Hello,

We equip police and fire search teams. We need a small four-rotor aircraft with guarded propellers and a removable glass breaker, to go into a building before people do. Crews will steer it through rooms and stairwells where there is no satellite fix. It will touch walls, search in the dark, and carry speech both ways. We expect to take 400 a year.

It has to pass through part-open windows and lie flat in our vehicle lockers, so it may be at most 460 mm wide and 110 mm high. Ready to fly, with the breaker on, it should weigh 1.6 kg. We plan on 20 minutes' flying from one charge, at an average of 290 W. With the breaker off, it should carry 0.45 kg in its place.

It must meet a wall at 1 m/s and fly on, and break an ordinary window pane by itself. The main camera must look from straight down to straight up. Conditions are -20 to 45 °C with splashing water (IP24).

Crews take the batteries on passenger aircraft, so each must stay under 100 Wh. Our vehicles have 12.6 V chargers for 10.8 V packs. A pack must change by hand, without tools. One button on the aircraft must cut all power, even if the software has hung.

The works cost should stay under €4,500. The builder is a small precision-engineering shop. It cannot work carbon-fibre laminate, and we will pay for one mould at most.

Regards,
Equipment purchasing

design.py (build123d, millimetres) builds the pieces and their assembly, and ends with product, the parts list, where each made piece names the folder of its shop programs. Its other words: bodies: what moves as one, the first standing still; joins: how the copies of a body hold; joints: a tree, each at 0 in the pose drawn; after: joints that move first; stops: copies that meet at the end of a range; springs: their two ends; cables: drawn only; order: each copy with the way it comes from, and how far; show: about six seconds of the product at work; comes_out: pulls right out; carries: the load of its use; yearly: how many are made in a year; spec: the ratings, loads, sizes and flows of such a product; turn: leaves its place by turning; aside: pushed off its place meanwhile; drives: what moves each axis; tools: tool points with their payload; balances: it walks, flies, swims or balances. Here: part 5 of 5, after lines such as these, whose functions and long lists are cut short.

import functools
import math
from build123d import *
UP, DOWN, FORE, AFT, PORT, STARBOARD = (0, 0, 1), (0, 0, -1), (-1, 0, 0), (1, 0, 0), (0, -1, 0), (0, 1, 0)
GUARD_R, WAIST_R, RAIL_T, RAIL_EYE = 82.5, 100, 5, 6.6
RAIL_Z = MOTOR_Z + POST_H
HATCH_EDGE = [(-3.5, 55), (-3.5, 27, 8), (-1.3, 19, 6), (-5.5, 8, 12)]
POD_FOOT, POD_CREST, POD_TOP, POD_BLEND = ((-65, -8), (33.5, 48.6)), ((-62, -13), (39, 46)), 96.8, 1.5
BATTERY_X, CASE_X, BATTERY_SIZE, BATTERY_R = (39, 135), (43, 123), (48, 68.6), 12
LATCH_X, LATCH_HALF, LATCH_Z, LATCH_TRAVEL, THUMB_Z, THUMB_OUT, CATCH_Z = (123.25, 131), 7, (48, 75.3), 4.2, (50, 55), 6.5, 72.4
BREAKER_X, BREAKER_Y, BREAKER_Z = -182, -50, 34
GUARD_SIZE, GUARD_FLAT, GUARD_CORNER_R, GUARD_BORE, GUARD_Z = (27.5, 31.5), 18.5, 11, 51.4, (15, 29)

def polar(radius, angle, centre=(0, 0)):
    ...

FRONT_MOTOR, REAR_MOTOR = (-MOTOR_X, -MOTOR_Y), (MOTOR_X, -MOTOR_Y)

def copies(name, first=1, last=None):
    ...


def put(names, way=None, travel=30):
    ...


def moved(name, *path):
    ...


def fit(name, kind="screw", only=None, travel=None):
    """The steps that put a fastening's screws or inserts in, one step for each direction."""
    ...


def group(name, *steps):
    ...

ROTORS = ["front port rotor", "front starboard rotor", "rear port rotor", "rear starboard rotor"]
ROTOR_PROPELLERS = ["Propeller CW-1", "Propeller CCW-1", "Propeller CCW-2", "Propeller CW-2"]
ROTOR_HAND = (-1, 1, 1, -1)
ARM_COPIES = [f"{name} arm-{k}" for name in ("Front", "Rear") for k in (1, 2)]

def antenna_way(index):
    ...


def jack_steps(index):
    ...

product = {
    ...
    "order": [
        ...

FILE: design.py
        group("aircraft",
              put("Centre plate-1"), *[put(f"@{name.lower()}", UP, 10) for name in ARM_COPIES], put("Centre plate-2", UP, 10), put("@core", UP, 30), *fit("Frame"),
              put([*copies("Front strut", 1, 2), *copies("Rear strut", 1, 2)], UP, 10), *[put(f"@motor {k}", UP, 10) for k in range(1, 5)], *fit("Motor"),
              put("@port leg", DOWN, 12), put("@starboard leg", DOWN, 12), *fit("Leg", travel=30),
              put(["Port arm cover-1", "Starboard arm cover-1"], UP, 60), *fit("Tab"), *jack_steps(0), *jack_steps(1), put("@radio", DOWN, 15), *fit("Radio"),
              put("Power plug-1", UP, 25), put(copies("Plug spacer", 1, 2), AFT, 8), put(copies("Plug washer", 1, 2), AFT, 8), *fit("Plug"),
              moved("Motor controller-1", (0, 0, 5), (4, 0, 0), (0, 0, 30)), *fit("Controller"), put("Lead clamp-1", UP, 20), *fit("Clamp"),
              put(["Fan frame-1", "Fan impeller-1"], UP, 20), *fit("Fan"), put("Computer-1", UP, 30), *fit("Computer"), put("@cooler", UP, 30), *fit("Heat sink"), put("Main board-1", UP, 35), *fit("Board"),
              # all that lies below the hatch's reach is plugged in now; the chin docks by itself, and the leads of shell, nose and hatch are plugged through the hatch's opening
              put("@belly", DOWN, 25), *fit("Belly", travel=30), put("@shell", UP, 100), *fit("Shell"), *fit("Tail"), put("@nose", FORE, 60), *fit("Nose"), put("@chin", DOWN, 30), *fit("Chin", travel=30),
              {**moved("@hatch", (-4, 0, 0), (0, 0, 20)), "turn": {"at": [HATCH_EDGE[2][0], 0, POD_TOP - 5], "axis": list(STARBOARD), "angle": 8}}, *fit("Hatch"), *[moved(f"@antenna {k}", [7 * v for v in antenna_way(k - 1)], (10, 0, 6), (0, 0, 60)) for k in (1, 2)],
              put(copies("Guard post", 1, 8), UP, 10), *fit("Strut"), *[moved(f"Guard rail-{k}", (0, side * 8, 0), (0, 0, 35)) for k, side in ((1, -1), (2, 1))], *fit("Rail"), *fit("Front lug", travel=18), put(copies("Lug nut", 1, 2), UP, 8), *fit("Rear lug"),
              put(ROTOR_PROPELLERS, UP, 20), put(copies("Propeller nut", 1, 4), UP, 12),
              put("@breaker", DOWN, 60), *fit("Bracket"), put("Accessory plug-1", FORE, 8)),
        put("@pack"), {**put("@aircraft", FORE, 120), "aside": {"Battery latch-1": [0, 0, -LATCH_TRAVEL]}},
    ],
    "show": [{"move": {**{name: hand * turns * 360 for name, hand in zip(ROTORS, ROTOR_HAND)}, "fan": turns * 360, "blower": turns * 360, "tilt": tilt, "breaker": strikes * 360}, "seconds": 1.5, "steady": True}
             for turns, tilt, strikes in ((2, -80, 0), (6, 80, 0), (10, 0, 3), (14, 0, 9))],
    "carries": [{"on": ["Accessory rail-1"], "newtons": 4.5}],
    "spec": {"grams": 1600, "size": [None, 405, 99], "volts": 10.8, "watts": 290, "ip": 24, "run_hours": 0.33,
             "loads": [{"on": "Guard rail-1", "newtons": 370, "way": [0.707, 0.707, 0], "at": [*polar(GUARD_R, 225, FRONT_MOTOR), RAIL_Z + RAIL_T / 2]},
                       {"on": "Breaker guard-1", "newtons": 100, "way": list(UP), "at": [BREAKER_X, BREAKER_Y + GUARD_Z[0] + 8, BREAKER_Z - GUARD_SIZE[1]]},
                       {"on": "Battery case-1", "newtons": 160, "way": list(UP), "at": [sum(CASE_X) / 2, 7, 0]}]},
}
